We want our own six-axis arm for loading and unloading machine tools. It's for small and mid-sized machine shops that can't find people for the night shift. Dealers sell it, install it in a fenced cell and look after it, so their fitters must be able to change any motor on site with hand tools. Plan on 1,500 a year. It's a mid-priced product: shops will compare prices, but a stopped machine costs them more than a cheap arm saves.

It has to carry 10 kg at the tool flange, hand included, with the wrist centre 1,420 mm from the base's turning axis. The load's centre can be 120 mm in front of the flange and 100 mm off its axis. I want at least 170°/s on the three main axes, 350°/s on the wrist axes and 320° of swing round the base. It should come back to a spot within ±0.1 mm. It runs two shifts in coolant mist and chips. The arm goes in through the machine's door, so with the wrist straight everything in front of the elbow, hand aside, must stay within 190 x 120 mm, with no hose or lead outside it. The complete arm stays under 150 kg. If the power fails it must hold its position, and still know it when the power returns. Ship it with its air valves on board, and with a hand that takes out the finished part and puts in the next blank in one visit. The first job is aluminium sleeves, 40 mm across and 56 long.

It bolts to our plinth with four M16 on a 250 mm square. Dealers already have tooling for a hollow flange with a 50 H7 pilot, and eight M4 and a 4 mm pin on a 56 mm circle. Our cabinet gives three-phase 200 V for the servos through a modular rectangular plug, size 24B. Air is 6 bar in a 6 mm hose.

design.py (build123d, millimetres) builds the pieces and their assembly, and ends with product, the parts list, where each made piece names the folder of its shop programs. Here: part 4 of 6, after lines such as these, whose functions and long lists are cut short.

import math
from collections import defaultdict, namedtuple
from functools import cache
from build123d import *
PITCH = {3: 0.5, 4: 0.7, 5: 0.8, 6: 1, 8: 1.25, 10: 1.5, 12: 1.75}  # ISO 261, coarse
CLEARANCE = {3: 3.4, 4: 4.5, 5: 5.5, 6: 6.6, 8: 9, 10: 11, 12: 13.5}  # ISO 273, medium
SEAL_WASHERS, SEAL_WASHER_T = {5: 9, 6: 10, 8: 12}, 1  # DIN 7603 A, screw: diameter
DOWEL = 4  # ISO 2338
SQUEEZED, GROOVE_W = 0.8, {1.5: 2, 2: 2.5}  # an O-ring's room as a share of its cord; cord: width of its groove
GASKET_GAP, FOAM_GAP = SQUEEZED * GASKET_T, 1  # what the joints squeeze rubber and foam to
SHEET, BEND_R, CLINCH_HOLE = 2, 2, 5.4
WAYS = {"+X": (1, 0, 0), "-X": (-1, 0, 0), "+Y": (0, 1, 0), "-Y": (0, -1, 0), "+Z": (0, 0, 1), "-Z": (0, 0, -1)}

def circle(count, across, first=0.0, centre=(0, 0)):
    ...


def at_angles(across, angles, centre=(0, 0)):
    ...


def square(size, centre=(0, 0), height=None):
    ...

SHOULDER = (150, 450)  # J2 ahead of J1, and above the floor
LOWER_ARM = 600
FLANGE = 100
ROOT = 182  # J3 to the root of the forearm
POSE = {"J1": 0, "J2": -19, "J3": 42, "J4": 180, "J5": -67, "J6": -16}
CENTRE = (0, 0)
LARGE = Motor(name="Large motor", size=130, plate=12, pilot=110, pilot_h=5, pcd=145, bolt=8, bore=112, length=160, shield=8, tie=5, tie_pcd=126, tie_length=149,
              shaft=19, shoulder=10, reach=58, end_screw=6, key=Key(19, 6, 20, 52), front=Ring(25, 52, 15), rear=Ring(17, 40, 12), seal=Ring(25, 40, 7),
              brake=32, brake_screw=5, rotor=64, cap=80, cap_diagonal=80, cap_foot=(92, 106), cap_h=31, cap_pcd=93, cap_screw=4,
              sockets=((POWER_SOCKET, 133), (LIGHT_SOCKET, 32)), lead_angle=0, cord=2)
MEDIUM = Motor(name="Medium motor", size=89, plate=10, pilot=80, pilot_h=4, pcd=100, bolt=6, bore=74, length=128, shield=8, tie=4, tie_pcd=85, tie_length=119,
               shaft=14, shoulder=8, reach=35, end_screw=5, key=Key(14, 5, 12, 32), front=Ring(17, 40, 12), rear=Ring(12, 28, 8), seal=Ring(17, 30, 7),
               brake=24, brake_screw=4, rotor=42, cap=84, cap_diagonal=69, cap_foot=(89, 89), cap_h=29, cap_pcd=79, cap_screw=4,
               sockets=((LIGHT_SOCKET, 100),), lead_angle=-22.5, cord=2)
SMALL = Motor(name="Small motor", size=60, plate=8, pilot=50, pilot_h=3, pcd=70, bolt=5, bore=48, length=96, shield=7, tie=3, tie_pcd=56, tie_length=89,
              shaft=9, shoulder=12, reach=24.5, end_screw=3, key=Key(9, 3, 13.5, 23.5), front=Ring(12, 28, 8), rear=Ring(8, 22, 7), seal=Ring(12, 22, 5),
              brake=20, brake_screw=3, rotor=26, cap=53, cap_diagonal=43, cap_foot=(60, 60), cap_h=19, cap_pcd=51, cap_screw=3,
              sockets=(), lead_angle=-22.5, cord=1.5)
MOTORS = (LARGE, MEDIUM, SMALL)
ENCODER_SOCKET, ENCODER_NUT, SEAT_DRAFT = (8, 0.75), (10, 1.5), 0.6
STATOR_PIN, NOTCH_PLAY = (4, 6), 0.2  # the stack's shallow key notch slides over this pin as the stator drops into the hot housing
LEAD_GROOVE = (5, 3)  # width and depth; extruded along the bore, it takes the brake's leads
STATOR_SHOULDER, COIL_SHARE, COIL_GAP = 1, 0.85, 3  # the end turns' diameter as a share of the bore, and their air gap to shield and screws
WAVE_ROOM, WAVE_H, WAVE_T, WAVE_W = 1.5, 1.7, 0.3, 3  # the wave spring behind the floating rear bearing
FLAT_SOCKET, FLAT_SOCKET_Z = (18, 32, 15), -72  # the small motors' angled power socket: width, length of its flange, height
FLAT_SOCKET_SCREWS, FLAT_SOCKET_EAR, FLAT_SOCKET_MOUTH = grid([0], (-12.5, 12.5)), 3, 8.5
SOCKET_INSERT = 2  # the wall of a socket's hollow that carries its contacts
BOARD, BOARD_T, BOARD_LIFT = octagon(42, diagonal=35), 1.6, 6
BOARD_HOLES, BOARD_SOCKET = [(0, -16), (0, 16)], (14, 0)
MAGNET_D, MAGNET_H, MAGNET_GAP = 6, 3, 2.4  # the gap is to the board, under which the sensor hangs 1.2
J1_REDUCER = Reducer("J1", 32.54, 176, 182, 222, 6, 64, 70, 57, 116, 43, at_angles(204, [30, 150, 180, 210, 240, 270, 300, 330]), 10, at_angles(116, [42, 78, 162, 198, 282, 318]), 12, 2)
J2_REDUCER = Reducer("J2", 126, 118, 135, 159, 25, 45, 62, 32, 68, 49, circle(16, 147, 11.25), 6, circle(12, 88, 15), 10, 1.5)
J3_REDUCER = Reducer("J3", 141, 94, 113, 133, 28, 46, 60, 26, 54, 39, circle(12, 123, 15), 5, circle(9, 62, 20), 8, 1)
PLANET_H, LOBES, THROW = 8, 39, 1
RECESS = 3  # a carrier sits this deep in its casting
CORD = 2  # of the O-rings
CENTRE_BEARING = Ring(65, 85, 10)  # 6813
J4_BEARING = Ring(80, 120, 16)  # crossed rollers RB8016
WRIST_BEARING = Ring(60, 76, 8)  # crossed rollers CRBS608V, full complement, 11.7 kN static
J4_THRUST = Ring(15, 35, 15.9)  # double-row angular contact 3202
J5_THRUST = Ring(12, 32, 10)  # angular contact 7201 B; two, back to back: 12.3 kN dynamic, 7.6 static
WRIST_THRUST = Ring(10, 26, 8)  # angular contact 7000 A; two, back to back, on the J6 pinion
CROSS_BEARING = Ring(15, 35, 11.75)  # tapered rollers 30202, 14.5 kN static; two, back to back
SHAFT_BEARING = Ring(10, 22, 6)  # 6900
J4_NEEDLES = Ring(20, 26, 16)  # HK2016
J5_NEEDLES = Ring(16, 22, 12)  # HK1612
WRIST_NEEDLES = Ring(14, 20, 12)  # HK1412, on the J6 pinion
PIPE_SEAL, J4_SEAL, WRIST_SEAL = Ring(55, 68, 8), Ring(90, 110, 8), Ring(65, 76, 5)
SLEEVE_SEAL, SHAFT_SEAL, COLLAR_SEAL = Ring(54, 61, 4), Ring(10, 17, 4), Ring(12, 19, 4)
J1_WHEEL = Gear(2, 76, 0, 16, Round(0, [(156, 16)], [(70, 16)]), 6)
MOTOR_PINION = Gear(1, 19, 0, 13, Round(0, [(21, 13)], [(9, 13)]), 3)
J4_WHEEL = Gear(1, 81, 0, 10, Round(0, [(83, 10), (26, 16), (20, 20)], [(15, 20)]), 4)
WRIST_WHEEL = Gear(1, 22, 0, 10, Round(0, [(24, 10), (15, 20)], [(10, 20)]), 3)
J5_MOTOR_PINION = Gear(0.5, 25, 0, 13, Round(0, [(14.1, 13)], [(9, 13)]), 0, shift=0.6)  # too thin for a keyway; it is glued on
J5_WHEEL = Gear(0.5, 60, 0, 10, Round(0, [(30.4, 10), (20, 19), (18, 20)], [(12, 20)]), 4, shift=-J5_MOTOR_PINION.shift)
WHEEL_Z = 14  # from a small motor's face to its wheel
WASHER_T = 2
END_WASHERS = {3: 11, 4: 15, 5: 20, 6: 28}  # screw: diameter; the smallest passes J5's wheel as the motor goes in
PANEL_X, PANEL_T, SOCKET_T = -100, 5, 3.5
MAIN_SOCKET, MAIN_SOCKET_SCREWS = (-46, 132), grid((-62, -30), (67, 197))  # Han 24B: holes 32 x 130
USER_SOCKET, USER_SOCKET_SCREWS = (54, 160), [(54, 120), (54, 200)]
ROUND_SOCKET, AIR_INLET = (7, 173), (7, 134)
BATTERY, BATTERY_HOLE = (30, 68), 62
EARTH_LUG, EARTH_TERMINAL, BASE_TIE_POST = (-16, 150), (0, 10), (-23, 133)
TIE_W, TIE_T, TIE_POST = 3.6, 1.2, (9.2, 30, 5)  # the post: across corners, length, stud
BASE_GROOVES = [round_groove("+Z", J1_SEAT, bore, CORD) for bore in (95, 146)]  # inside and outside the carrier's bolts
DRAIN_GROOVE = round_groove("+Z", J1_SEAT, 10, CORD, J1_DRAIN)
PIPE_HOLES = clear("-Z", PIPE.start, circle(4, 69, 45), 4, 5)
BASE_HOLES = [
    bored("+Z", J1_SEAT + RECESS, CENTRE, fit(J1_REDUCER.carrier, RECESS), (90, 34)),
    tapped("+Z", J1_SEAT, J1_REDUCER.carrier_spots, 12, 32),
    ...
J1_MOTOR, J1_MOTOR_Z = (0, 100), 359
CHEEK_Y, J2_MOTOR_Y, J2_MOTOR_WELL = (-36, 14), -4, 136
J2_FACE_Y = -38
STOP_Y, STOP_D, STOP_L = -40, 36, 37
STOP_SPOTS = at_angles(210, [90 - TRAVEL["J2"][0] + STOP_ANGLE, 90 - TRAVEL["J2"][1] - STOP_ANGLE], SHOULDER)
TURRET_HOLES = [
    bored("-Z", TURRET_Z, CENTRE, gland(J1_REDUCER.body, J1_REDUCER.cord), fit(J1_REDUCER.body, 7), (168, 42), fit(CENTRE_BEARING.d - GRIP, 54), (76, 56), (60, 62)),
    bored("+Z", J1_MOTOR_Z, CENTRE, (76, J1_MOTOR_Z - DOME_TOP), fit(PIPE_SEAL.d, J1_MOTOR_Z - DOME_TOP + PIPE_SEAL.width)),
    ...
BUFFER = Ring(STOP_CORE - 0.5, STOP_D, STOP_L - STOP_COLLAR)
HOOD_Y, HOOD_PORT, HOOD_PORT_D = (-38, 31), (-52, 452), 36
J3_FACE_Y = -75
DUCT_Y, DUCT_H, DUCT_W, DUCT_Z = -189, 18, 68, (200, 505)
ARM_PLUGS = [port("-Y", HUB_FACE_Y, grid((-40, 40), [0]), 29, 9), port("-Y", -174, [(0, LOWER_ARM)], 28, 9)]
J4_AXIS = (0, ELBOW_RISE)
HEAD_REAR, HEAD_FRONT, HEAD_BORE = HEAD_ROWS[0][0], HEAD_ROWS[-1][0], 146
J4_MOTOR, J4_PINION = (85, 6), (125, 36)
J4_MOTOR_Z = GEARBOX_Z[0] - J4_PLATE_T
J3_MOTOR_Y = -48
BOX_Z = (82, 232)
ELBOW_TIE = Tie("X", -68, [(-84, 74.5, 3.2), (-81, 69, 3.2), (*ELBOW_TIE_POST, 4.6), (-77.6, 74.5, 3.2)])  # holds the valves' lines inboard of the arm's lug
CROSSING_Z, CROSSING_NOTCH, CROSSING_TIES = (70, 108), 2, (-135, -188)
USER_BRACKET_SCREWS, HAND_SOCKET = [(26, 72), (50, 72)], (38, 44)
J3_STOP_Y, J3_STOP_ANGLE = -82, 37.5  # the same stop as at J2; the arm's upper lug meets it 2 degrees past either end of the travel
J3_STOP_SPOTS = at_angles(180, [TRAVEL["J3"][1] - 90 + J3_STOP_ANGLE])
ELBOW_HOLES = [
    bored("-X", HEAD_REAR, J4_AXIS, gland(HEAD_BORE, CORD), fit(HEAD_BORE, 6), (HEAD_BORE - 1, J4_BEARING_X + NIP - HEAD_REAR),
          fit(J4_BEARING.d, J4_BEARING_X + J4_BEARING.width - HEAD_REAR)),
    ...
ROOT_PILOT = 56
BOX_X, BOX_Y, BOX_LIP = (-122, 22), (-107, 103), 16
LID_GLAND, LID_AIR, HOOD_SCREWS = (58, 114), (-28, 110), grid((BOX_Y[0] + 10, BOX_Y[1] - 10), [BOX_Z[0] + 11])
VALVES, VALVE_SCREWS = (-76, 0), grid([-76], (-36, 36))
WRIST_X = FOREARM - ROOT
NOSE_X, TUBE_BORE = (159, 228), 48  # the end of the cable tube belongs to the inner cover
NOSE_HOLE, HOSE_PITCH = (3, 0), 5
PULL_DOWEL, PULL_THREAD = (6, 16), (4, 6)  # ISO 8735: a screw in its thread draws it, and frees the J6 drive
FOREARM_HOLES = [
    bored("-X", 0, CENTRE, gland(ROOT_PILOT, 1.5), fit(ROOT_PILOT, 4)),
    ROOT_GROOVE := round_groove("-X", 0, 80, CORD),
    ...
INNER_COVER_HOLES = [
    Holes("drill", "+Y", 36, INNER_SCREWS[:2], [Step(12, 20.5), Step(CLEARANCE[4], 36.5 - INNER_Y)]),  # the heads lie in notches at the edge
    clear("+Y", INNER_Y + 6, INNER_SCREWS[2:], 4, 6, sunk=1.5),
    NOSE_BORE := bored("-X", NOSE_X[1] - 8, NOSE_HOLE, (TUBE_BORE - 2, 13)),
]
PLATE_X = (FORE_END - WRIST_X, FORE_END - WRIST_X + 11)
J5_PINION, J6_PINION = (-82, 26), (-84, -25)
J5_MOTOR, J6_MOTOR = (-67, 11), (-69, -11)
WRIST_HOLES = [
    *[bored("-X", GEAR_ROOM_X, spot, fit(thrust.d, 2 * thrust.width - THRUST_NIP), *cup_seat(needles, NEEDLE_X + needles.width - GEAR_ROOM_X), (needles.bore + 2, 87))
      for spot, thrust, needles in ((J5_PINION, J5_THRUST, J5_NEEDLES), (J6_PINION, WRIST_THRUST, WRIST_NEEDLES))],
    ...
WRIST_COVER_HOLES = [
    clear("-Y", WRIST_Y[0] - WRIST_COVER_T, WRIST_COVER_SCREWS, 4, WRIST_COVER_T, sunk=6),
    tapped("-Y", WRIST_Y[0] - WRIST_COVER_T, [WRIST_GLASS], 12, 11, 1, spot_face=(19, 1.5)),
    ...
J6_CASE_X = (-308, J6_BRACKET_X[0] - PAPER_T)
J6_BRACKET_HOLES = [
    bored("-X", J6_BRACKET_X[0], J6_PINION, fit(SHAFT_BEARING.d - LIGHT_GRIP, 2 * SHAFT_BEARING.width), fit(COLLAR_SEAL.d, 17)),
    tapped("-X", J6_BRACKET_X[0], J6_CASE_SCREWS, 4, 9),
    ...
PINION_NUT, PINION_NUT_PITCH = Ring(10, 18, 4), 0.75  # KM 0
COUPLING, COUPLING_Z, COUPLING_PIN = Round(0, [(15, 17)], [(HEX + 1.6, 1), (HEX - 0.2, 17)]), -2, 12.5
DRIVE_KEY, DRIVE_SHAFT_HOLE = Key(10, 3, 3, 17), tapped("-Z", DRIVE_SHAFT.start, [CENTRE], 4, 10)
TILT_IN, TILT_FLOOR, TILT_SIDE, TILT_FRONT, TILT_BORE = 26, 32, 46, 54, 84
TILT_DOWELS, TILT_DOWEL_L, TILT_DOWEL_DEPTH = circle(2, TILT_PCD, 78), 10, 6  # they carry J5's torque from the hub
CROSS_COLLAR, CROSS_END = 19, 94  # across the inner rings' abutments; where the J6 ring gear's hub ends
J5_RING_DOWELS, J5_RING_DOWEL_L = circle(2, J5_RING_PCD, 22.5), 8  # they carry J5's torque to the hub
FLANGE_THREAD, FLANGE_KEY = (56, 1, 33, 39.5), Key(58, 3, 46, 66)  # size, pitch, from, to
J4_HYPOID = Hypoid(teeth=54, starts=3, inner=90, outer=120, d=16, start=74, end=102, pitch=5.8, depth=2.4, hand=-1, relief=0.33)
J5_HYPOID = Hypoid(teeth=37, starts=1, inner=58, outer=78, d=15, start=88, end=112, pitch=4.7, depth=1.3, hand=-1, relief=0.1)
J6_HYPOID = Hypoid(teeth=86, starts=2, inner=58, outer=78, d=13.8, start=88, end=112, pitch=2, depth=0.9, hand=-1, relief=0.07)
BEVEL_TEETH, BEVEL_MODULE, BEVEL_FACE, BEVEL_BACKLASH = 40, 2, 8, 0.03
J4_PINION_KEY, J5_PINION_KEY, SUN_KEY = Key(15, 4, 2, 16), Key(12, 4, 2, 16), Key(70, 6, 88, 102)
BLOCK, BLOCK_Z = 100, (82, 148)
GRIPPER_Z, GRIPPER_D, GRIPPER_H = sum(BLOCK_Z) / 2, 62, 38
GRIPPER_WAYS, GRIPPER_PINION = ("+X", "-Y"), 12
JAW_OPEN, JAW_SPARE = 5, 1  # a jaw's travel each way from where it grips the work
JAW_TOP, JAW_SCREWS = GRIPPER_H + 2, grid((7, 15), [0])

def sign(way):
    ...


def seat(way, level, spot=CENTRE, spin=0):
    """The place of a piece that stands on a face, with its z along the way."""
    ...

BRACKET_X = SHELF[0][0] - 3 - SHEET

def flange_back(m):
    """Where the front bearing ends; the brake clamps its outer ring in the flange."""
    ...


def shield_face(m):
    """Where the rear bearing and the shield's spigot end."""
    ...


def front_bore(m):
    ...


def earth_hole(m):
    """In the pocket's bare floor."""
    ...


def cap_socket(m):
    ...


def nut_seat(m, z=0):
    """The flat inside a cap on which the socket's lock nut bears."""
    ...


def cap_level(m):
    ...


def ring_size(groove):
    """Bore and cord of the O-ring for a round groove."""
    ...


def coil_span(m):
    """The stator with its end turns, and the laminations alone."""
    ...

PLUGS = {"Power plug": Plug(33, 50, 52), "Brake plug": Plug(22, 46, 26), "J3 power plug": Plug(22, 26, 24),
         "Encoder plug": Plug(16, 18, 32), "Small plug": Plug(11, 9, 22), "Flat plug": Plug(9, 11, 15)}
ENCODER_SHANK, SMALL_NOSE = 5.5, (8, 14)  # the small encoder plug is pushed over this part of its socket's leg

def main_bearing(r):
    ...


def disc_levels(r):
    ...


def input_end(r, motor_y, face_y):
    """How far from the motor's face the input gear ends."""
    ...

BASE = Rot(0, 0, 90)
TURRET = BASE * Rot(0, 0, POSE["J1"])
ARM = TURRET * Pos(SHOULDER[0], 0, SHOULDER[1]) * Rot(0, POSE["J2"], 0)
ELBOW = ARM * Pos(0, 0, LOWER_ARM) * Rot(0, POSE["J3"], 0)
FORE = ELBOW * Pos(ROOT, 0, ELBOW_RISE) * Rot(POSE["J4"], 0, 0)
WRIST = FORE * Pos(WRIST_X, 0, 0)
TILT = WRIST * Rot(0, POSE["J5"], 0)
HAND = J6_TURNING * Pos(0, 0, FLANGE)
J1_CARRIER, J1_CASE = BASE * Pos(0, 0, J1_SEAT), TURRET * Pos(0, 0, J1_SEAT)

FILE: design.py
J3_CARRIER, J3_CASE = ELBOW * seat("-Y", J3_FACE_Y + RECESS), ARM * seat("-Y", J3_FACE_Y + RECESS, (0, LOWER_ARM))
J4_FIXED, J4_TURNING = ELBOW * seat("+X", 0, J4_AXIS), FORE * seat("+X", -ROOT)
J5_FIXED, J5_TURNING = WRIST * seat("-Y", 0), TILT * seat("-Y", 0)
J6_FIXED, CROSS_SHAFT = TILT * seat("+X", 0), J5_TURNING * Rot(0, 0, -POSE["J6"])
REAR_COVER = ELBOW * seat("-X", HEAD_REAR, J4_AXIS)
GRIPPERS = [HAND * seat(way, sign(way) * BLOCK / 2, (0, GRIPPER_Z), 90) for way in GRIPPER_WAYS]
JAWS = [(f"jaw {name}{side}", at * Rot(0, 0, 180 * (side - 1))) for name, at in zip("AB", GRIPPERS) for side in (1, 2)]
FLIP = Rot(180, 0, 0)

Servo = namedtuple("Servo", "joint size link at")
SERVOS = [
    Servo("J1", LARGE, "turret", TURRET * seat("-Z", J1_MOTOR_Z, J1_MOTOR, 180)),
    Servo("J2", LARGE, "turret", TURRET * seat("-Y", J2_MOTOR_Y, SHOULDER, -90)),
    Servo("J3", MEDIUM, "elbow", ELBOW * seat("-Y", J3_MOTOR_Y, CENTRE, 180)),
    Servo("J4", SMALL, "elbow", ELBOW * seat("+Z", J4_MOTOR_Z, J4_MOTOR, 90)),
    Servo("J5", SMALL, "forearm", WRIST * seat("+X", PLATE_X[0], J5_MOTOR, -90)),
    Servo("J6", SMALL, "forearm", WRIST * seat("+X", J6_CASE_X[0], J6_MOTOR, 90)),
]
M1, M2, M3, M4, M5, M6 = (servo.at for servo in SERVOS)
J2_INPUT_END, J3_INPUT_END = input_end(J2_REDUCER, J2_MOTOR_Y, J2_FACE_Y), input_end(J3_REDUCER, J3_MOTOR_Y, J3_FACE_Y)


def up(z):
    return Pos(0, 0, z)


def meshing(motor, axis, wheel, pinion=MOTOR_PINION):
    """The place of a wheel on that axis, turned so that a gap meets the tooth of the motor's pinion."""
    centre = (motor.inverse() * axis).position
    toward = math.degrees(math.atan2(centre.Y, centre.X))
    return motor * Pos(centre.X, centre.Y, WHEEL_Z) * Rot(0, 0, toward + 180 + (180 + toward * pinion.teeth) / wheel.teeth)


SUN = J1_CASE * Rot(0, 0, 180 / J1_WHEEL.teeth)
J4_SHAFT = meshing(M4, ELBOW * seat("+Z", 0, J4_PINION), J4_WHEEL)
J5_SHAFT = meshing(M5, WRIST * seat("+X", 0, J5_PINION), J5_WHEEL, J5_MOTOR_PINION)
J6_SHAFT = meshing(M6, WRIST * seat("+X", 0, J6_PINION), WRIST_WHEEL)
J6_FRONT = J6_SHAFT * up(PLATE_X[0] - J6_CASE_X[0])
THRUST_Z = WRIST_WHEEL.blank.outer[-1][1]  # a wheel's hub bears on its thrust bearing
COUPLED = J6_FRONT * up(COUPLING_Z)
DRIVE_BEARINGS = [J6_SHAFT * up(THRUST_Z + k * SHAFT_BEARING.width) for k in (1, 0)]

COPIES = defaultdict(list)  # piece: the body and the place of each of its copies


def put(name, piece, *places):
    """Copies of a piece; each place is (body, location)."""
    COPIES[name] += places
    return [at * piece for _, at in places]


def on(body, frame, holes, lift=0):
    """Where screws sit in these holes: on their face or counterbore, or lift above it."""
    sunk = holes.steps[0].depth if len(holes.steps) > (1 if holes.kind == "drill" else 2) else 0
    return [(body, frame * seat(holes.way, holes.level + sign(holes.way) * (lift - sunk), spot)) for spot in holes.spots]


def under(body, frame, *patterns):
    """Where nuts sit on the back of a sheet."""
    return [(body, place * FLIP) for holes in patterns for _, place in on(body, frame, holes, -SHEET)]


def at(body, frame, way, level, spots):
    return [(body, frame * seat(way, level, spot)) for spot in spots]


def laid(body, frame, groove):
    """Where an O-ring lies in its round groove."""
    return body, frame * seat(groove.way, groove.level, groove.circles[0][:2]) * up(-SQUEEZED * groove.cord / 2)


def ports(lift=0):
    """Inlet and outlet of the baths of J1 to J4."""
    links = [("base", BASE, [J1_OUTLET]), ("turret", TURRET, [J1_INLET, J1_VENT, J2_INLET]), ("lower arm", ARM, ARM_PLUGS), ("elbow", ELBOW, [J3_INLET, J4_FILLER, J4_DRAIN])]
    return [place for body, frame, patterns in links for holes in patterns for place in on(body, frame, holes, lift)]


def wrist_ports(lift=0):
    return on("forearm", WRIST, WRIST_COVER_HOLES[2], lift) + on("forearm", WRIST, J6_PORTS, lift) + on("forearm", FORE, BAY_PORT, lift)


def paired(body, shaft, ring):
    """A wrist pinion's two thrust bearings."""
    return [(body, shaft * up(THRUST_Z + k * ring.width)) for k in (1, 0)]


def stops(lift=0):
    """The two stops of J2, and that of J3."""
    return at("turret", TURRET, "-Y", STOP_Y - lift, STOP_SPOTS) + at("elbow", ELBOW, "-Y", J3_STOP_Y - lift, J3_STOP_SPOTS)


def fixed(m, *places):
    """The same places in every motor of a size."""
    return [(servo.link, servo.at * place) for servo in SERVOS if servo.size is m for place in places or [up(0)]]


def spinning(m, place=up(0)):
    return [(f"{servo.joint} rotor", servo.at * place) for servo in SERVOS if servo.size is m]


def behind(m, level, spots=(CENTRE,)):
    return fixed(m, *[seat("-Z", level, spot) for spot in spots])


def side_plug(m, k, spin):
    return seat("+X", m.size / 2, (0, -m.sockets[k][1]), spin)


def motor_sockets(m, k):
    return fixed(m, side_plug(m, k, 0))


def socket_screws(m, k):
    socket = m.sockets[k][0]
    return [place for foot in motor_sockets(m, k) for place in at(*foot, "+Z", socket.height, square(socket.pitch))]


def flat_plug(spin):
    return FLAT_SOCKET_AT * seat("+X", FLAT_SOCKET[0] / 2, (0, FLAT_SOCKET_MOUTH), spin)


def cap_plug(m, spin):
    socket = cap_socket(m)
    return seat("+X", socket.level, (0, cap_level(m) - socket.spots[0][1]), spin)


def cap_nut(m):
    z = cap_socket(m).spots[0][1]
    return seat("-X", nut_seat(m, z + ENCODER_NUT[0] / 2), (0, cap_level(m) - z))


# The J6 motor's two sockets look at the rear hatch, and the J5 motor's at the window under the inner cover.
FLAT_SOCKET_AT = seat("+X", SMALL.size / 2, (0, FLAT_SOCKET_Z))
POWER_AT = {"J1": side_plug(LARGE, 0, 90), "J2": side_plug(LARGE, 0, 145), "J3": side_plug(MEDIUM, 0, -135), "J4": flat_plug(0), "J5": flat_plug(180), "J6": flat_plug(0)}
BRAKE_AT = {"J1": side_plug(LARGE, 1, 90), "J2": side_plug(LARGE, 1, 195)}
ENCODER_AT = {"J1": cap_plug(LARGE, 180), "J2": cap_plug(LARGE, 180), "J3": cap_plug(MEDIUM, 180), "J4": cap_plug(SMALL, 0), "J5": cap_plug(SMALL, 0), "J6": cap_plug(SMALL, 0)}


def plugged(places, *joints):
    return [(servo.link, servo.at * places[servo.joint]) for servo in SERVOS if servo.joint in joints]


def earth_points(lift=0):
    return [place for m in MOTORS for body, motor in fixed(m) for place in on(body, motor, earth_hole(m), lift)]


def panel(spot):
    return "base", BASE * seat("-X", PANEL_X - PANEL_T, spot)


def reducer_bearings(r, body, frame):
    return [(body, frame * up(z)) for z in (disc_levels(r)[0] - main_bearing(r).width, disc_levels(r)[2])]


def reducer_discs(r, body, frame):
    return [(body, frame * Pos(x, 0, z + 0.3)) for x, z in zip((THROW, -THROW), disc_levels(r))]


def reducer_cranks(r, body, frame):
    return at(body, frame, "+Z", 0, circle(3, r.cranks))


# ---------------------------------------------------------------- Harness

def world(frame, spot=(0, 0, 0)):
    return [round(v, 3) for v in (frame * Pos(spot)).position]


def heading(frame, way):
    return [round(v, 6) for v in (frame * Pos(WAYS[way])).position - frame.position]


LINKS = {"base": BASE, "turret": TURRET, "lower arm": ARM, "elbow": ELBOW, "forearm": FORE, "wrist": TILT, "flange": HAND}


def via(body, *spots, frame=None):
    return [[body, world(frame or LINKS[body], spot)] for spot in spots]


def lane(body, path, column, row, across="+X", pitch=7):
    """One lead of a bundle that follows the path: its columns lie across."""
    spots = []
    for k, spot in enumerate(path):
        along = sum((Vector(b) - Vector(a)).normalized() for a, b in zip(path[max(k - 1, 0):], path[max(k, 1):k + 2])).normalized()
        normal = along.cross(Vector(WAYS[across])).normalized()
        spots.append(Vector(spot) + (normal.cross(along) * column + normal * row) * pitch)
    return via(body, *spots)


def strand(stops, across, column, row, pitch=6.5):
    """One lead of a round bundle that follows the stops without a twist; at the first stop its columns lie across."""
    path, across, lead = [Vector(spot) for _, spot in stops], Vector(across), []
    for k, (body, _) in enumerate(stops):
        along = sum((b - a).normalized() for a, b in zip(path[max(k - 1, 0):], path[max(k, 1):k + 2])).normalized()
        normal = along.cross(across).normalized()
        across = normal.cross(along)
        lead += via(body, path[k] + (across * column + normal * row) * pitch, frame=Location())
    return lead


def into(places, joint, kind):
    """The last stretch of a lead, into its plug."""
    (body, frame), (*_, out, leg) = plugged(places, joint)[0], PLUGS[kind]
    return [[body, world(frame, (leg, 0, out)), heading(frame, "-X")]]


EARTH_CORE = "#7fae1f plastic"
BASE_RUN = [(PANEL_X - PANEL_T, *MAIN_SOCKET), (-90, *MAIN_SOCKET), (-56, -36, 130), (-22, -15, 142), (-3, -2, 172), (0, 0, 200)]
PIPE_RUN = [(0, 0, 230), (0, 0, 270)]
TURRET_RUN = [(0, 0, 320), (0, 0, 352), (-5, -7, 384), (-22, -34, 398), (-44, -68, 378), (-60, -110, 361), (-60, -152, 354)]
DUCT_RUN = [(0, -199, 170), (0, -199, 215), (0, -199, 350), (0, -199, 470), (0, -199, 505)]
# Both loops pass through their joint's axis, outside the arm, so that they are long enough at every angle.
J2_LOOP = (via("lower arm", (0, -199, 122), (0, -205, 70), (0, -216, 18))
           + via("turret", (143, -220, 426), (112, -225, 384), (60, -227, 353), (0, -220, 341), (-44, -192, 345)))  # from the duct down
CROSSING = (114, 93)
J3_LOOP = (via("elbow", *[(CROSSING[0], y, CROSSING[1]) for y in CROSSING_TIES], (111, -222, 91), (96, -250, 78), (68, -264, 55), (36, -262, 28), (12, -248, 8))
           + via("lower arm", (0, -224, 594), (0, -205, 570), (0, -199, 542)))  # from the bracket out
ELBOW_RUN = via("elbow", *[(CROSSING[0], y, CROSSING[1]) for y in CROSSING_TIES[::-1]], (108, -108, 97), (89, -94, 106), (66, -86, 114), (47, -66, 119))
SHELF_RUN = [(37, -30, 104), (36, 20, 92), (36, 54, 89), (35, 73, 76)]  # between valve box and gearbox
WRIST_RUN = [(40, -38, 140), (42, -10, 172), (62, 0, 187), (80, 0, 187), (120, 0, 187)]
GATHERED = {(-1, 0.5): (-1, 1), (-2, 0.5): (-1, 0), (-2, -0.5): (-1, -1), (1, 0.5): (0, 1), (1, -0.5): (0, 0), (-1, -0.5): (0, -1),
            (2, 0.5): (1, 1), (2, -0.5): (1, 0), (0, -0.5): (1, -1)}  # a lead's column and row where the harness lies flat: the same in the loops
LOWER_CLAMP = [(-34, -220, 135), (-66, -218, 210), (-54, -220, 262), (-17, -221, 268), (0, -219, 232), (0, -219, 206)]
DRESS_RUN = [(-3, -230, 182), (-15, -268, 165), (-30, -349, 124), (-40, -432, 78), (-45, -490, 80), (-45, -506, 145), (-45, -474, 260), (-40, -420, 362), (-35, -352, 458),
             (-25, -292, 513), (-10, -252, 535)]
UPPER_CLAMP = [(0, -224, 524), (0, -219, 500), (0, -219, 484), (10, -221, 456), (36, -224, 446), (58, -227, 470), (52, -226, 510), (33, -220, 540), (23, -222, 566), (28, -235, 587)]
# The valves' lines share the harness's bracket and come back under the box, where the arm can't reach them, instead of hanging behind its hub
LID_RUN = [(48, -85, 85), (16, -81, 73), (-30, -81, 72.5), (ELBOW_TIE.level, -81, 72.5), (-104, -82, 58), (-128, -80, 22), (-146, -60, -6)]
HAND_RUN = [(VALVES[0] + 22, 0, 99), (-40, 0, 99), (-16, 0, 116), (-12, 0, 165), (0, 0, 194), (BOX_X[1], *J4_AXIS), (40, *J4_AXIS), (120, *J4_AXIS)]
HOSE_RUN = [(0, 0, 0), (16, 0, 0), (120, *NOSE_HOLE), (NOSE_X[1] - 10, *NOSE_HOLE), (NOSE_X[1] + 6, *NOSE_HOLE), (370, 0, -4), (WRIST_X - 22, 0, 0)]


def from_socket(column, row):
    return lane("base", BASE_RUN, row, -column, "+Y") + lane("base", PIPE_RUN, column, row)


def to_turret(column, row, *spots):
    return from_socket(column, row) + lane("turret", TURRET_RUN, column, row)[:2] + via("turret", *spots)


def over_j2(column, row):
    return strand(J2_LOOP, heading(ARM, "+X"), column, -row)[::-1]


def over_j3(column, row):
    """From the lower arm round the loop, along the bracket, and in to the elbow."""
    across = heading(ELBOW, "-X")
    return strand(J3_LOOP, across, column, -row)[::-1] + strand(ELBOW_RUN, across, column, row)[2:]


def to_elbow(column, row):
    return (from_socket(column, row) + lane("turret", TURRET_RUN, column, row) + over_j2(*GATHERED[column, row])
            + lane("lower arm", DUCT_RUN, column, row) + over_j3(*GATHERED[column, row]))


def over_shelf(column, row, *spots):
    return to_elbow(column, row) + lane("elbow", SHELF_RUN, column + 1, row, "-X") + via("elbow", *spots)


def to_forearm(column, row, *spots):
    """In front of the valve box, and through the hollow J4 spindle."""
    return to_elbow(column, row) + lane("elbow", WRIST_RUN, 1.5 - column, row, "+Y") + via("forearm", *spots)


def valve_cable(side):
    """From the user socket, round the outer loop and through the lid's gland to one solenoid."""
    y, z = LID_GLAND
    return [*via("base", *[(x, y, z + 4 * side) for x, y, z in [(PANEL_X - PANEL_T, *USER_SOCKET), (-84, 50, 160), (-50, 16, 162)]]),
            *lane("base", [(-14, 0, 178), (0, 0, 204), *PIPE_RUN], -1.5 - side / 2, -1.5), *lane("turret", TURRET_RUN, -1.5 - side / 2, -1.5), *over_j2(-side / 2, -2.8)[:-2],
            *lane("lower arm", LOWER_CLAMP[:4], 0, side / 2, "+Y"), *lane("lower arm", LOWER_CLAMP[4:] + DRESS_RUN + UPPER_CLAMP[:3], side / 2, 0),
            *lane("lower arm", UPPER_CLAMP[3:], 0, side / 2, "+Y"), *over_j3((1 + side) / 2, -2)[4:-2], *lane("elbow", LID_RUN, -side / 2, -0.3, "+Y", 6.2),
            *lane("elbow", [(-164, -24, -12), (-180, 25, 3), (-185, 54, 45), (-172, y, 92), (-146, y, z), (-134, y, z), (-114, y, z)], side / 2, 0, "+Z", 6.2),
            *via("elbow", (-92, 56, 126 + 3 * side), (-78, 44 + 6 * side, 166), (-54, 12 + 12 * side, 172), (-46, 12 * side, BOX_Z[0] + SHEET + 52))]


def air_hose():
    y, z = LID_AIR
    return [*via("base", (PANEL_X - PANEL_T + 8, *AIR_INLET), (-80, *AIR_INLET), (-46, 4, 152)), *lane("base", [(-14, 0, 178), (0, 0, 204), *PIPE_RUN], 0, -1.5),
            *lane("turret", TURRET_RUN, 0, -1.5)[:6], *via("turret", (-58, -150, 328), (-40, -200, 262), (10, -290, 236), (80, -400, 280)),
            *via("lower arm", (-45, -467, -104), (-48, -492, -20), (-54, -512, 70)), *lane("lower arm", DRESS_RUN, -2, 0)[5:], *lane("lower arm", UPPER_CLAMP[:3], 0, 0.9),
            *lane("lower arm", UPPER_CLAMP[3:], -1, 0, "+Y")[:3], *lane("lower arm", UPPER_CLAMP[3:], 0, -1.5, "+Y")[3:], *over_j3(-1, -2)[5:-2], *lane("elbow", LID_RUN, 0, 0.6, "+Y", 6.2)[:-1],
            *via("elbow", (-148, -70, -10), (-178, -48, 0), (-186, -30, 44), (-172, y, 96), (-146, y, z), (-130, y, z), (-112, y, z),
                 (-96, -34, 110), (-80, -50, 108), (-58, -66, 104), (-32, -64, 101), (-18, -42, 100), (-32, -18, 100), (VALVES[0] + 22, -14, 100))]


def gripper_hose(k, side):
    """From a valve, through forearm and wrist, to the back of its gripper."""
    column, row = k - 0.5, side / 2
    return [*lane("elbow", HAND_RUN, column, row, "+Y", 5), *lane("forearm", HOSE_RUN, -column, -row, "+Y", HOSE_PITCH),
            *lane("wrist", [(TILT_IN, 0, 0), (TILT_FRONT, 0, 0), (FLANGE, 0, 0)], -column, -row, "+Y", 5)[:2],
            *via("flange", (GRIPPER_Z - 20, 3 * side, 3 - BLOCK / 2), (30, 3 * side, 4 - BLOCK / 2), (6, 3 * side, -34), (0, 3 * side, -14), (0, 3 * side, 0), frame=GRIPPERS[k] * Rot(0, 0, 180))]


def lead(d, *stretches, finish="black rubber"):
    return {"d": d, "finish": finish, "through": [spot for stretch in stretches for spot in stretch]}


def motor_leads(servo):
    """Inside a motor: from the sockets' contacts, through their pockets, to winding, earth lug, brake and encoder board."""
    m, (_, stack) = servo.size, coil_span(servo.size)
    wall, bore, coil, brake = m.size / 2, m.bore / 2, COIL_SHARE * m.bore / 2, flange_back(m) - m.brake
    power, room, ring = FLAT_SOCKET_Z if m is SMALL else -m.sockets[0][1], stack[0] - 2.5, (bore + coil) / 2
    groove, (x, y), floor = bore + LEAD_GROOVE[1] / 2, earth_hole(m).spots[0], earth_hole(m).level
    contacts = [wall + height - SOCKET_INSERT for height in [socket.height for socket, _ in m.sockets] or FLAT_SOCKET[2:]]
    winding = [(contacts[0], 0, power + 1), (wall, 0, power), (bore + 1, 0, room), (coil, 0, room)]
    earth = [(contacts[0], 1, power - 3), (wall, 1, power - 3), (bore, 2.5, room - 2), (ring, 5, room - 3), (ring, 6, shield_face(m) + 2), (x + 1, y + 12, shield_face(m) + 1), (x, y + 10, floor + 2.5)]
    if m is LARGE:
        holding = [(contacts[1], 0, -m.sockets[1][1]), (front_bore(m) / 2 - 1, 0, -m.sockets[1][1])]
    else:
        along = [(ring + 1.5, room), (groove, stack[0] + 2), (groove, stack[0] + 8), (groove, stack[1]), (ring - 1, brake)]
        holding = [(contacts[0], -2, power), (wall, -2, power), (bore, -3, room - 1), (ring - 0.5, -6, room - 2), *[(*at_angles(2 * r, [m.lead_angle])[0], z) for r, z in along]]
    signals = [(nut_seat(m) - 2, 0, cap_socket(m).spots[0][1] + GASKET_GAP), (BOARD_SOCKET[0] + 5, 0, BOARD_LIFT + 7.5), (*BOARD_SOCKET, BOARD_LIFT + 4.5)]
    return [lead(3.5 if m is LARGE else 1.5, via(servo.link, *winding, frame=servo.at)), lead(1.5, via(servo.link, *holding, frame=servo.at)),
            lead(2.5 if m is LARGE else 1.5, via(servo.link, *earth, frame=servo.at), finish=EARTH_CORE),
            lead(1.5, via(servo.link, *signals, frame=servo.at * seat("-Z", -m.length)))]


def harness():
    blue = "#2f8fd8 plastic"
    return [
        lead(6.5, to_turret(-1, 1.5, (-12, 4, 400), (-30, 2, 440), (-54, 30, 452), (-80, 48, 446), (-98, 56, 418), (-110, 78, 404), (-115, 98, 422)), into(POWER_AT, "J1", "Power plug")),
        lead(4, to_turret(-2, 1.5, (-20, 4, 396), (-36, 6, 434), (-57, 30, 444), (-80, 46, 432), (-94, 58, 395), (-102, 66, 352), (-108, 83, 337), (-111, 98, 350)), into(BRAKE_AT, "J1", "Brake plug")),
        lead(5, to_turret(0, 1.5, (-5, 4, 402), (-26, 2, 446), (-54, 30, 460), (-70, 44, 480), (-68, 42, 512)), into(ENCODER_AT, "J1", "Encoder plug")),
        lead(6.5, to_turret(2, 1.5, (22, 12, 376), (44, 20, 385), (67, 34, 380), (80, 54, 364), (87, 78, 343)), into(POWER_AT, "J2", "Power plug")),
        lead(4, to_turret(1, -1.5, (21, -4, 370), (44, 11, 380), (64, 22, 379), (82, 32, 366), (100, 38, 346)), into(BRAKE_AT, "J2", "Brake plug")),
        lead(5, to_turret(1, 1.5, (16, 12, 382), (42, 21, 393), (66, 44, 391), (77, 80, 386), (79, 130, 386), (92, 163, 390)), into(ENCODER_AT, "J2", "Encoder plug")),
        lead(6, over_shelf(-2, 0.5, (24, 88, 63), (-20, 86, 58), (-54, 84, 48), (-68, 79, 30)), into(POWER_AT, "J3", "J3 power plug")),
        lead(5, over_shelf(-2, -0.5, (34, 84, 58), (6, 96, 55), (-34, 96, 58), (-56, 96, 49)), into(ENCODER_AT, "J3", "Encoder plug")),
        lead(5, over_shelf(-1, 0.5, (40, 77, 54), (52, 60, 30), (63, 47, 12)), into(POWER_AT, "J4", "Flat plug")),
        lead(4, over_shelf(-1, -0.5, (39, 70, 48), (50, 62, 14), (50, 52, -24), (50, 44, -44)), into(ENCODER_AT, "J4", "Small plug")),
        lead(5, to_forearm(1, 0.5, (0, -4, 10), (16, -4, 10), (50, -9, 5), (120, -10, -14), (180, -4, -22), (206, -9, -25), (216, -26, -27), (220, -41, -27.5)), into(POWER_AT, "J5", "Flat plug")),
        lead(4, to_forearm(2, 0.5, (0, 4, 10), (16, 4, 10), (50, 10, 4), (110, 4, -18), (165, -11, -27), (196, -14, -26), (209, -27, -25.5)), into(ENCODER_AT, "J5", "Small plug")),
        lead(5, to_forearm(2, -0.5, (0, 4, 16), (16, 4, 16), (60, 2, 19), (90, -8, 22), (104, -32, 25), (112, -58, 27), (109, -80, 27.5)), into(POWER_AT, "J6", "Flat plug")),
        lead(4, to_forearm(1, -0.5, (0, -4, 16), (16, -4, 16), (60, -4, 25), (86, -9, 28), (100, -31, 29), (113, -56, 33), (119, -86, 29), (104, -104, 26), (78, -105, 26), (57, -105, 26), (48, -101, 26)), into(ENCODER_AT, "J6", "Small plug")),
        lead(4, via("base", (PANEL_X - PANEL_T + 8, *ROUND_SOCKET), (-80, *ROUND_SOCKET), (-44, 2, 168), (-12, -3, 178)),
             over_shelf(0, -0.5, (18, 70, 57), (-4, 55, 53), (-26, 41, 48))[len(BASE_RUN) - 1:],
             [["elbow", world(ELBOW, (BRACKET_X + 8, *HAND_SOCKET)), heading(ELBOW, "-X")]]),
        lead(4, via("base", (PANEL_X - PANEL_T + 44, *BATTERY), (-46, 26, 68), (-38, 0, 72), (-52, -34, 84), (-82, -46, 92), (PANEL_X - PANEL_T, MAIN_SOCKET[0], 92))),
        lead(3.5, via("base", (PANEL_X - PANEL_T, -50, 176), (-93, -46, 177), (-89, -32, 178), (-94, -19, 174), (PANEL_X + 3, EARTH_LUG[0], EARTH_LUG[1] + 14)),
             finish=EARTH_CORE),
        *[wire for servo in SERVOS for wire in motor_leads(servo)],
        *[lead(6, valve_cable(side)) for side in (1, -1)],
        *[lead(14, lane("lower arm", DRESS_RUN, side / 2, 0.7 * side), finish="#3a3532 rubber") for side in (1, -1)],  # sleeves of the outer loop
        lead(28, J2_LOOP, finish="#8c8a86 rubber"), lead(26, J3_LOOP[2:]),  # sleeves of the loops over J2 and J3
        lead(6, air_hose(), finish=blue),
        *[lead(4, gripper_hose(k, side), finish=blue) for k in (0, 1) for side in (1, -1)],
    ]


# ---------------------------------------------------------------- Bill of pieces, joins and order of assembly

YELLOW, GREY, BLACK, RED = "#f2c81e paint", "#44474a paint", "#1d1d1f paint", "#d8202a"
ALUMINIUM, CAST, SHEET_STEEL, GEAR_STEEL, SHAFT_STEEL = "aluminium 6061-T6", "aluminium A356", "steel DC01", "case-hardening steel 16MnCr5", "alloy steel 42CrMo4"
MADE = [  # material, finish, pieces
    ("cast iron", GREY, ["Base"]),
    (CAST, YELLOW, ["Turret", "Lower arm", "Elbow casing", "Forearm", "Inner cover", "Rear hatch", "Front hatch", "Wrist housing", "Wrist cover", "Tilt body"]),  # ordered in temper T6
    (SHEET_STEEL, YELLOW, ["Arm cover", "Cable clamp", "Valve box wall", "Valve box roof", "Valve box lid"]),
    ("structural steel S355", YELLOW, ["Cable cover", "Cable cover side", "Cable tray", "Motor guard", "Valve box floor"]),
    ("structural steel S355", GREY, ["Socket bracket"]),
    ("mild steel S235", GREY, ["Connector plate"]),
    ("mild steel S235", BLACK, ["Harness bracket"]),
    ("mild steel S235", "blackened steel", ["J4 clamp ring", "J4 keeper"]),
    (ALUMINIUM, YELLOW, ["Rear cover", "J4 motor plate", "Wrist motor plate", "J5 retainer"]),
    (ALUMINIUM, "aluminium", ["J6 gear case", "J6 bracket", "Gripper post", "Gripper block", "Finger"]),
    (ALUMINIUM, BLACK, ["J6 housing", "J6 seal cap", "Medium motor shield", "Small motor shield", *[f"{m.name} flange" for m in MOTORS]]),
    (ALUMINIUM, f"{RED} paint", ["Large motor shield"]),
    ("aluminium 6063-T6", BLACK, [f"{m.name} housing" for m in MOTORS]),
    ("PBT-GF30", f"{RED} plastic", [f"{m.name} cap" for m in MOTORS]),
    (SHAFT_STEEL, "steel", ["J4 spindle", "Tool flange", "Coupling", "J6 drive shaft", *[f"{m.name} shaft" for m in MOTORS]]),
    (SHAFT_STEEL, YELLOW, ["J5 hub"]),
    ("steel C45", "blackened steel", ["Cable pipe", "J2 stop", "Wrist keeper"]),
    (GEAR_STEEL, "steel", ["J1 pinion", "Centre gear", "Motor pinion", "J4 wheel", "Wrist wheel", "J5 motor pinion", "J5 wheel"]),
    ("PTFE", "black plastic", ["Wear ring"]),
    ("brass C360", "brass", ["Magnet holder"]),
    ("rubber NBR", "black rubber", ["Rear hatch gasket", "Front hatch gasket", "Inner cover gasket", *[f"{m.name} gasket" for m in MOTORS]]),
    ("foam", "black rubber", ["Nose gasket"]),  # closed-cell NBR, self-adhesive
    ("card", "dark grey plastic", ["J6 case gasket"]),  # oil-proof gasket paper
    ("FR4", "green plastic", ["Encoder board"]),
]
SCREWS = {  # class 12.9; those in motors, gears, bearings and the joints between links are set with thread locker
    "M3x6": ["J6 bearing screw"],
    "M3x8": ["Small plug screw"],
    "M3x10": ["Small motor cap screw", "Motor pinion screw", "J5 retainer screw"],
    "M3x12": ["Board screw", "J6 cap screw", "Motor socket screw"],
    "M3x16": ["Power socket screw"],
    "M3x25": ["Small motor brake screw"],
    "M4x6": ["Earth lug screw", "Motor earth screw"],
    "M4x8": ["Socket screw", "Battery screw", "Clamp screw", "Hood screw", "Lid screw"],
    "M4x10": ["Medium motor cap screw", "Socket bracket screw", "Valve screw", "Hatch screw", "Wrist end screw", "Wrist cover screw", "J5 ring screw"],
    "M4x12": ["Battery cap screw", "Pipe screw", "Large motor cap screw", "Keeper screw", "Inner cover screw", "Tool screw", "Finger screw"],
    "M4x20": ["Tilt body screw"],
    "M4x25": ["Guard stay screw"],
    "M4x30": ["Medium motor brake screw", "Wrist screw", "J6 case screw", "J6 housing screw"],
    "M4x50": ["Inner cover long screw"],
    "M4x80": ["Wrist long screw"],
    "M5x8": ["Guard screw"],
    "M5x12": ["Connector plate screw", "Rear cover screw", "J4 wheel screw", "J5 wheel screw", "Cross shaft screw"],
    "M5x14": ["Small motor bolt"],
    "M5x16": ["J6 bracket screw"],
    "M5x20": ["J4 plate screw", "Wrist keeper screw"],
    "M5x30": ["J3 case bolt", "J4 clamp screw"],
    "M5x40": ["Large motor brake screw", "Gripper screw"],
    "M5x50": ["Post screw"],
    "M5x70": ["J3 draw bolt"],
    "M6x8": ["Wrist port plug"],
    "M6x10": ["Earth screw"],
    "M6x12": ["Cable cover screw", "Tray screw", "Valve box screw"],
    "M6x14": ["Harness bracket screw"],
    "M6x16": ["J1 pinion screw"],
    "M6x20": ["Medium motor bolt"],
    "M6x30": ["Arm cover screw"],
    "M6x35": ["J2 case bolt"],
    "M6x60": ["J2 draw bolt", "Spindle bolt"],
    "M8x10": ["Port plug"],
    "M8x25": ["Large motor bolt", "J3 carrier bolt"],
    "M10x30": ["J2 carrier bolt"],
    "M10x60": ["Stop bolt"],
    "M10x70": ["J1 case bolt"],
    "M12x80": ["J1 carrier bolt"],
}


def bought(name, finish=None, grams=None, threads=None, material=None):
    return {word: value for word, value in dict(bought=name, finish=finish, grams=grams, threads=threads, material=material).items() if value}


def female(size, spots, start, end, pitch=None):
    return [{"male": False, "d": size, "pitch": pitch or PITCH[size], "from": [*spot, start], "to": [*spot, end]} for spot in spots]


def male(size, pitch, length, start=0):
    return [{"male": True, "d": size, "pitch": pitch, "from": [0, 0, start], "to": [0, 0, start - length]}]


def sized(ring):
    return f"{ring.bore} x {ring.d} x {ring.width}"


def bearing(name, kind, grams=None):
    return {f"{name} {ring}": bought(kind, "steel", grams and round(grams * share)) for ring, share in (("inner", 0.4), ("outer", 0.6))}


def lip_seal(ring):
    return bought(f"radial shaft seal {sized(ring)} NBR", "black rubber", material="rubber NBR")


def o_ring(bore, cord):
    return bought(f"ORING {bore:g}x{cord:g}")


def parallel_key(key):
    return bought(f"parallel key DIN 6885 A {key.width} x {key.width} x {key.end - key.start:g}", "steel", material="steel C45")


def plug_set(name, kind, grams, threads=None):
    """A motor's socket, and the plug on its lead."""
    return {f"{name} socket": bought(kind, "black plastic", grams[0], threads), f"{name} plug": bought(kind, "black plastic", grams[1])}

def motor_pieces(m, rating, brake, front, rear, grams):
    kit, held = f"frameless AC servo motor 200 V, {rating}", f"spring-applied brake 90 V DC, {brake}"
    return {f"{m.name} stator": bought(kit, "copper", grams[0]), f"{m.name} rotor": bought(kit, "steel", grams[1]),
            f"{m.name} brake": bought(held, "zinc steel", grams[2]), f"{m.name} brake disc": bought(held, "blackened steel", grams[3]),
            **bearing(f"{m.name} front bearing", front), **bearing(f"{m.name} rear bearing", f"ball bearing {rear}, {sized(m.rear)}", grams[4]),
            f"{m.name} seal": lip_seal(m.seal), f"{m.name} key": parallel_key(m.key), f"{m.name} O-ring": o_ring(m.pilot, m.cord),
            f"{m.name} wave spring": {**bought(f"wave spring washer for a {m.rear.d} bearing seat, {WAVE_T} thick, 3 high when free", "blackened steel", material="spring steel"), "flexible": True},
            f"{m.name} tie bolt": bought(f"motor tie bolt M{m.tie} x {m.tie_length}, socket head, class 8.8", "blackened steel", threads=male(m.tie, PITCH[m.tie], m.tie_length))}


def reducer_pieces(r, rating, grams):
    name = f"two-stage cycloidal reducer with main bearings and lip seal, {r.flange} across, {r.ratio}:1, {rating}"
    threads = {"carrier": female(r.carrier_bolt, r.carrier_spots, 0, 19)}
    if r is J1_REDUCER:
        threads = {"carrier": female(4, PIPE_HOLES.spots, 0, 9), "case": female(r.case_bolt, r.case_spots, r.flange_to, r.flange_to - 26)}
    parts = zip(("case", "carrier", "main bearing", "disc", "crank", "input gear", "centre bearing"), grams)
    return {**{f"{r.joint} reducer {part}": bought(name, "blackened steel" if part in ("case", "carrier") else "steel", g, threads.get(part)) for part, g in parts},
            f"{r.joint} O-ring": o_ring(r.body, r.cord)}


def pieces():
    hypoid = {joint: f"hypoid reducer set, lapped, {h.teeth}:{h.starts}" for joint, h in dict(J4=J4_HYPOID, J5=J5_HYPOID, J6=J6_HYPOID).items()}
    bevel = f"mitre gear set, lapped, module {BEVEL_MODULE}, {BEVEL_TEETH} teeth"
    connector, holder = "rectangular connector 24B, modular, 500 V 40 A, with two levers", "battery holder for 4 C cells, 6 V, with cap and 0.1 A resettable fuse"
    gripper = f"parallel gripper, air cylinder with rack and pinion, 6 bar, 250 N, {JAW_OPEN + JAW_SPARE} mm a jaw"
    made = {name: {"folder": name.lower().replace(" ", "_"), "material": material, "finish": finish} for material, finish, names in MADE for name in names}
    return {
        **made,
        **{name: bought(f"ISO4762 {size}", "zinc steel" if name == "Lid screw" else "blackened steel") for size, names in SCREWS.items() for name in names},
        **motor_pieces(LARGE, "2.5 kW, 8 N m, 32 N m peak, 4000 rpm", "12 N m", "BEARING 6205", "6203", (3000, 1200, 1500, 200, 65)),
        **motor_pieces(MEDIUM, "0.75 kW, 2 N m, 6 N m peak, 5000 rpm", "4 N m", "BEARING 6203", "6001", (950, 380, 450, 70, 22)),
        **motor_pieces(SMALL, "0.35 kW, 0.65 N m, 2.5 N m peak, 6000 rpm", "0.5 N m", "BEARING 6001", "608", (300, 100, 140, 25, 12)),
        **reducer_pieces(J1_REDUCER, "490 N m, 1225 N m peak, hollow", (6400, 4200, 350, 1100, 250, 550, 130)),
        **reducer_pieces(J2_REDUCER, "412 N m, 1029 N m peak", (2000, 2700, 230, 450, 160, 200)),
        **reducer_pieces(J3_REDUCER, "245 N m, 612 N m peak", (1350, 1500, 170, 240, 90, 110)),
        **bearing("Centre bearing", f"ball bearing 6813, {sized(CENTRE_BEARING)}", 130),
        **bearing("J4 bearing", f"crossed-roller bearing RB8016, {sized(J4_BEARING)}", 700),
        **bearing("Wrist bearing", f"full-complement crossed-roller bearing CRBS608V, {sized(WRIST_BEARING)}", 90),
        **bearing("J4 thrust bearing", f"double-row angular-contact bearing 3202, {sized(J4_THRUST)}", 70),
        **bearing("J5 thrust bearing", f"angular-contact ball bearing 7201 B, {sized(J5_THRUST)}, matched for light preload", 36),
        **bearing("Wrist thrust bearing", f"angular-contact ball bearing 7000 A, {sized(WRIST_THRUST)}, matched for light preload", 19),
        **bearing("Cross shaft bearing", f"tapered roller bearing 30202, {sized(CROSS_BEARING)}", 53),
        **bearing("Drive shaft bearing", "BEARING 6900"),
        "J4 needle bearing": bought(f"needle bearing HK2016, {sized(J4_NEEDLES)}", "steel", 16),
        "J5 needle bearing": bought(f"needle bearing HK1612, {sized(J5_NEEDLES)}", "steel", 12),
        "Wrist needle bearing": bought(f"needle bearing HK1412, {sized(WRIST_NEEDLES)}", "steel", 10),
        "J4 ring gear": bought(hypoid["J4"], "steel", 700),
        "J4 hypoid pinion": bought(hypoid["J4"], "steel", 170, female(5, [CENTRE], 0.5, 14.5)),
        "J5 ring gear": bought(hypoid["J5"], "steel", 140),
        "J5 hypoid pinion": bought(hypoid["J5"], "steel", 130, female(5, [CENTRE], 0.5, 14.5)),
        "J6 ring gear": bought(hypoid["J6"], "steel", 240),
        "J6 hypoid pinion": bought(hypoid["J6"], "steel", 100, male(PINION_NUT.bore, PINION_NUT_PITCH, PINION_NUT.width + 1, THRUST_Z)),
        "J6 pinion nut": bought("lock nut DIN 981 KM 0, M10 x 0.75", "steel", 4, female(PINION_NUT.bore, [CENTRE], 0, PINION_NUT.width, PINION_NUT_PITCH)),
        "Bevel pinion": bought(bevel, "steel", 295, female(5, [CENTRE], CROSS_END - 0.5, CROSS_END - 12.5)),
        "Bevel wheel": bought(bevel, "steel", 250),
        "Ring nut": bought("slotted lock nut M56 x 1, thin", "blackened steel", 25, female(FLANGE_THREAD[0], [CENTRE], 34, 39, FLANGE_THREAD[1])),
        **{name: lip_seal(ring) for name, ring in {"Pipe seal": PIPE_SEAL, "J4 seal": J4_SEAL, "Wrist seal": WRIST_SEAL, "Sleeve seal": SLEEVE_SEAL, "Drive shaft seal": SHAFT_SEAL,
                                                   "Collar seal": COLLAR_SEAL}.items()},
        **{name: parallel_key(key) for name, key in
           {"Centre gear key": SUN_KEY, "J4 wheel key": J4_PINION_KEY, "J5 wheel key": J5_PINION_KEY, "Wrist wheel key": DRIVE_KEY, "Bevel wheel key": FLANGE_KEY}.items()},
        **{name: bought(f"shaft end washer {CLEARANCE[size]} x {END_WASHERS[size]} x {WASHER_T}", "blackened steel", material="steel C45")
           for name, size in {"J1 pinion washer": 6, "J4 wheel washer": 5, "J5 wheel washer": 5, "Cross shaft washer": 5, "Wrist washer": 4, "Motor pinion washer": 3}.items()},
        **{f"{name} O-ring": o_ring(*size) for name, size in
           {"Pipe": (53, CORD), "Rear cover": (HEAD_BORE, CORD), "Forearm inner": (ROOT_PILOT, 1.5), "Tilt body": (TILT_BORE + 1, 1), "J6 cap": (WRIST_BEARING.d + 1, 1)}.items()},
        **{f"{name} O-ring": o_ring(*ring_size(groove)) for name, groove in {"Base inner": BASE_GROOVES[0], "Base outer": BASE_GROOVES[1], "J2 carrier": J2_GROOVE, "J3 carrier": J3_GROOVE,
                                                                             "Drain": DRAIN_GROOVE, "Forearm outer": ROOT_GROOVE, "J5 retainer": RETAINER_GROOVE, "Wrist cover": COVER_GROOVE}.items()},
        **{f"{name} O-ring": bought(f"O-ring {bore} x 1.5 NBR", "black rubber", material="rubber NBR") for name, bore in {"J4 plate": 95, "Wrist plate": 78}.items()},
        **{name: bought(f"sealing washer DIN 7603 A {size} x {SEAL_WASHERS[size]} x {SEAL_WASHER_T}", "copper", material="copper")
           for name, size in {"Port washer": 8, "Wrist port washer": 6, "J4 clamp washer": 5}.items()},
        **{f"{name} shim": bought(f"shim ring {size}, picked from 0.1 to 0.5 thick", "steel", material="spring steel")
           for name, size in {"J4": "80 x 96", "J5": "60 x 66", "J6": "15 x 19", "Bevel": "58 x 66"}.items()},
        **{f"{name} cable tie": {**bought(f"cable tie {TIE_W} x 200", "black plastic", material="PA6"), "flexible": True} for name in ("Base", "Tray", "Arm", "Elbow", "Bracket")},
        "Tie post": bought(f"hexagon spacer 8 x {TIE_POST[1]} with M5 stud", "zinc steel", 13, male(5, PITCH[5], TIE_POST[2])),
        "Cable bush": bought(f"split sealing bush for a {TUBE_BORE} bore, for eight lines", "black rubber", material="rubber NBR"),
        "Hose bush": bought(f"split sealing bush for a {NOSE_BORE.steps[0].d} bore, for four 4 mm hoses", "black rubber", material="rubber NBR"),
        "Stop buffer": bought(f"polyurethane buffer sleeve {sized(BUFFER)}, 95 Shore A", "black rubber", material="TPU"),
        "J1 case washer": bought("hardened washer ISO 7092 10, 300 HV", "blackened steel", material="steel C45"),
        "J6 bearing washer": bought("large washer ISO 7093 3, 300 HV", "blackened steel", material="steel C45"),
        **{name: bought(f"ISO7089 M{size}", "blackened steel") for name, size in {"J2 carrier washer": 10, "J3 carrier washer": 8, "Wrist long washer": 4}.items()},
        "Earth lug": bought("ring terminal M4 for 2.5 mm2, protective earth", "zinc steel", material="copper"),
        "Motor earth lug": bought("narrow ring terminal M4, protective earth", "zinc steel", material="copper"),
        "Earth washer": bought("ISO7089 M6"),
        "Cross shaft spacer": bought("ground spacer sleeve 15 x 19 x 14, picked 0.01 short of the gap between the cones to preload the pair", "steel", 12),
        "Stator pin": bought("ISO2338 {}x{}".format(*STATOR_PIN)),
        "Encoder socket nut": bought("lock nut M8 x 0.75", "brass", threads=female(ENCODER_SOCKET[0], [CENTRE], 0, ENCODER_NUT[1], ENCODER_SOCKET[1]), material="brass"),
        **{f"{name} dowel": bought(f"ISO2338 {DOWEL}x{length}") for name, length in
           {"Wrist": 24, "J4 plate": 16, "J6 case": 12, "Hand": 10, "J5 ring": J5_RING_DOWEL_L, "Tilt body": TILT_DOWEL_L}.items()},
        "J6 bracket dowel": bought("pull dowel ISO 8735 {} x {}, ground oversize, with an M4 thread".format(*PULL_DOWEL), "steel", 3, female(PULL_THREAD[0], [CENTRE], PULL_DOWEL[1], PULL_DOWEL[1] - PULL_THREAD[1])),
        "Coupling pin": bought("coiled spring pin ISO 8750 3 x 14", "blackened steel", 0.6),
        "Encoder magnet": bought(f"sensor magnet {MAGNET_D} x {MAGNET_H}, NdFeB N35SH, magnetised across its diameter", "chrome", 0.6),
        "Board spacer": bought(f"spacer sleeve 3.2 x 5 x {BOARD_LIFT}", "brass", material="brass C360"),
        "Arm cover spacer": bought(f"spacer sleeve 6.6 x 11 x {DUCT_H}", "zinc steel", 9),
        "Eyebolt": bought("eyebolt DIN 580 M10", "brass", 110, male(10, PITCH[10], 17), "mild steel S235"),
        "J4 sight glass": bought("oil sight glass M20 x 1.5, with its seal", "clear", 12, male(20, 1.5, 10)),
        "Wrist sight glass": bought("oil sight glass M12 x 1, with its seal", "clear", 3, male(12, 1, 5)),
        **plug_set("Power", "keyed flanged socket with seal and angle plug, 4 poles, 250 V 46 A", (40, 90)),
        **plug_set("Brake", "keyed flanged socket with seal and angle plug, 2 poles, 250 V 5 A", (15, 30)),
        **plug_set("J3 power", "keyed flanged socket with seal and angle plug, 6 poles, 250 V 15 A", (15, 25)),
        **plug_set("Small power", "keyed angled servo socket with seal and latching plug, 3 phases, earth and brake, 250 V 5 A, 15 A peak", (7, 7)),
        **plug_set("Small encoder", "keyed angled socket with push-pull plug, 6 poles, 50 V 1 A", (5, 3), male(*ENCODER_SOCKET, ENCODER_SHANK)),
        "Encoder plug": bought("keyed socket with angle plug, 10 poles, 50 V 3 A", "black plastic", 20, male(*ENCODER_SOCKET, ENCODER_SHANK)),
        "Main socket": bought(connector, "#9a9da0 paint", 450),
        "Main plug": bought(connector, "#9a9da0 paint", 550),
        "User socket": bought("rectangular socket for the user's signals, 250 V 10 A, with cover", GREY, 180),
        "Round socket": bought("round signal socket, 24 V 2 A, with dust cap", f"{RED} plastic", 40, male(20, 1, 8)),
        "Socket nut": bought("lock nut M20 x 1", "zinc steel", 5, female(20, [CENTRE], 0, 3, 1)),
        "Air fitting": bought("push-in bulkhead fitting for 6 mm hose, M12 x 1", "chrome", 20, male(12, 1, 8)),
        "Grommet": bought(f"open grommet for a {HOOD_PORT_D} hole in {SHEET} mm sheet", "black rubber", material="rubber EPDM"),
        "Fitting nut": bought("ISO4035 M12x1"),
        "Cable gland": bought("cable gland M20 x 1.5, with an insert for two 6 mm cables", "light grey plastic", 8, male(20, 1.5, 8)),
        "Gland nut": bought("lock nut M20 x 1.5", "light grey plastic", 2, female(20, [CENTRE], 0, 5, 1.5)),
        **{name: bought("CLINCH M4") for name in ("Arm cover nut", "Guard nut", "Floor nut", "Roof nut")},
        "Battery case": bought(holder, "black plastic", 90),
        "Battery cap": bought(holder, "black plastic", 40),
        "Cell": bought("alkaline cell LR14 (C), 1.5 V", "steel", 70),
        "Valve block": bought("manifold with two 5/2 solenoid valves and their plugs, IP65, 24 V 1 W", "aluminium", 380),
        "Gripper": bought(gripper, "#55585c paint", 330),
        "Gripper pinion": bought(gripper, "steel", 5),
        "Work piece": {**bought("aluminium sleeve 40 x 28 x 56", "aluminium", material=ALUMINIUM), "prop": True},
        "Gripper jaw": bought(gripper, "steel", 40, female(4, JAW_SCREWS, JAW_TOP, JAW_TOP - 8)),
    }


def every(name, first=1, last=None):
    return [f"{name}-{k}" for k in range(first, (last or len(COPIES[name])) + 1)]


def bodies():
    members = defaultdict(list)
    for name, places in COPIES.items():
        for copy, (body, _) in zip(every(name), places):
            members[body].append(copy)
    return members


def of_motor(servo, part):
    """This motor's copies of one of its pieces."""
    name = part if part in COPIES else f"{servo.size.name} {part}"
    sharing = SERVOS if part.startswith(("Encoder", "Board", "Stator", "Magnet", "Motor earth")) else [s for s in SERVOS if s.size is servo.size]
    count, k = len(COPIES[name]) // len(sharing), [s.joint for s in sharing].index(servo.joint)
    return every(name, k * count + 1, (k + 1) * count)


def joins():
    # Ball bearings sit in k5 and N7 seats, dowels are m6, and lip seals have a rubber skin: where these are drawn at nominal size, their grip lies in the tolerances
    pressed = [(of_motor(servo, a)[0], of_motor(servo, b)[0]) for servo in SERVOS for a, b in [
        ("front bearing outer", "flange"), ("front bearing inner", "shaft"), ("rear bearing inner", "shaft"),
        ("seal", "flange"), ("stator", "housing"), ("Stator pin", "housing"), ("rotor", "shaft"), ("brake disc", "shaft")]]
    seats = {
        "Arm cover nut": ["Arm cover"] * 4, "Floor nut": ["Valve box floor"] * 7, "Roof nut": ["Valve box roof"] * 3, "Guard nut": ["Motor guard"], "Cable bush": ["Forearm"],
        "Centre bearing outer": ["Turret"], "Centre bearing inner": ["J1 reducer input gear"], "Centre gear": ["J1 reducer input gear"],
        "Pipe seal": ["Turret", "Rear cover"], "J4 seal": ["Elbow casing"], "J4 needle bearing": ["Elbow casing"],
        "J4 thrust bearing outer": ["Elbow casing"], "J4 thrust bearing inner": ["J4 hypoid pinion"],
        "J5 needle bearing": ["Wrist housing"], "J5 thrust bearing outer": ["Wrist housing"] * 2, "J5 thrust bearing inner": ["J5 hypoid pinion"] * 2,
        "Wrist needle bearing": ["Wrist housing"], "Wrist thrust bearing outer": ["Wrist housing"] * 2, "Wrist thrust bearing inner": ["J6 hypoid pinion"] * 2,
        "Wrist dowel": ["Wrist motor plate"] * 2, "Coupling pin": ["Coupling"], "Drive shaft seal": ["Wrist motor plate"], "Collar seal": ["J6 bracket"],
        "J4 plate dowel": ["J4 motor plate"] * 2, "J6 case dowel": ["J6 bracket"] * 2, "J6 bracket dowel": ["Forearm"] * 2, "Hand dowel": ["Gripper post"] * 2 + ["Gripper block"] * 4,
        "Hose bush": ["Inner cover"], "J5 ring dowel": ["J5 hub"] * 2, "Tilt body dowel": ["Tilt body"] * 2,
        "Drive shaft bearing outer": ["J6 bracket"] * 2, "Drive shaft bearing inner": ["J6 drive shaft"] * 2,
        "Wrist seal": ["J5 retainer", "J6 seal cap"],
        "Cross shaft bearing outer": ["J5 hub"] * 2, "Cross shaft bearing inner": ["Bevel pinion"] * 2, "Sleeve seal": ["Tilt body"]}
    pressed += [(copy, f"{holder}-1") for name, holders in seats.items() for copy, holder in zip(every(name), holders)]
    pressed += zip(every("Stop buffer"), every("J2 stop"))
    return [*[[a, b, "press"] for a, b in pressed],
            *[[*of_motor(servo, part), *of_motor(servo, "Magnet holder"), "glue"] for servo in SERVOS for part in ("Encoder magnet", "shaft")],
            *[[tie, holder, "tie"] for name, holder in {"Base": "Tie post-1", "Tray": "Cable tray-1", "Arm": "Arm cover-1", "Elbow": "Tie post-2", "Bracket": "Harness bracket-1"}.items()
              for tie in every(f"{name} cable tie")],
            ["J5 motor pinion-1", *of_motor(SERVOS[4], "shaft"), "glue"],
            ["Wear ring-1", "Tool flange-1", "snap"], ["Nose gasket-1", "Forearm-1", "glue"],
            ["Cable cover side-1", "Cable cover-1", "weld"], ["Valve box roof-1", "Valve box wall-1", "weld"]]  # TIG, ground flush


def come(what, way="+Z", travel=150):
    """A step of assembly: a copy, several, or all of a piece come from that way of their own frame."""
    copies = what if isinstance(what, list) else every(what) if what in COPIES else [what]
    name, _, number = copies[0].rpartition("-")
    return {"put": copies, "from": heading(COPIES[name][int(number) - 1][1], way), "travel": travel}


def slide_in(what, frame, *moves):
    """A step of several moves in that frame, counted from the place outward."""
    return {"put": [what], "path": [[round(a - b, 3) for a, b in zip(world(frame, move), world(frame))] for move in moves]}
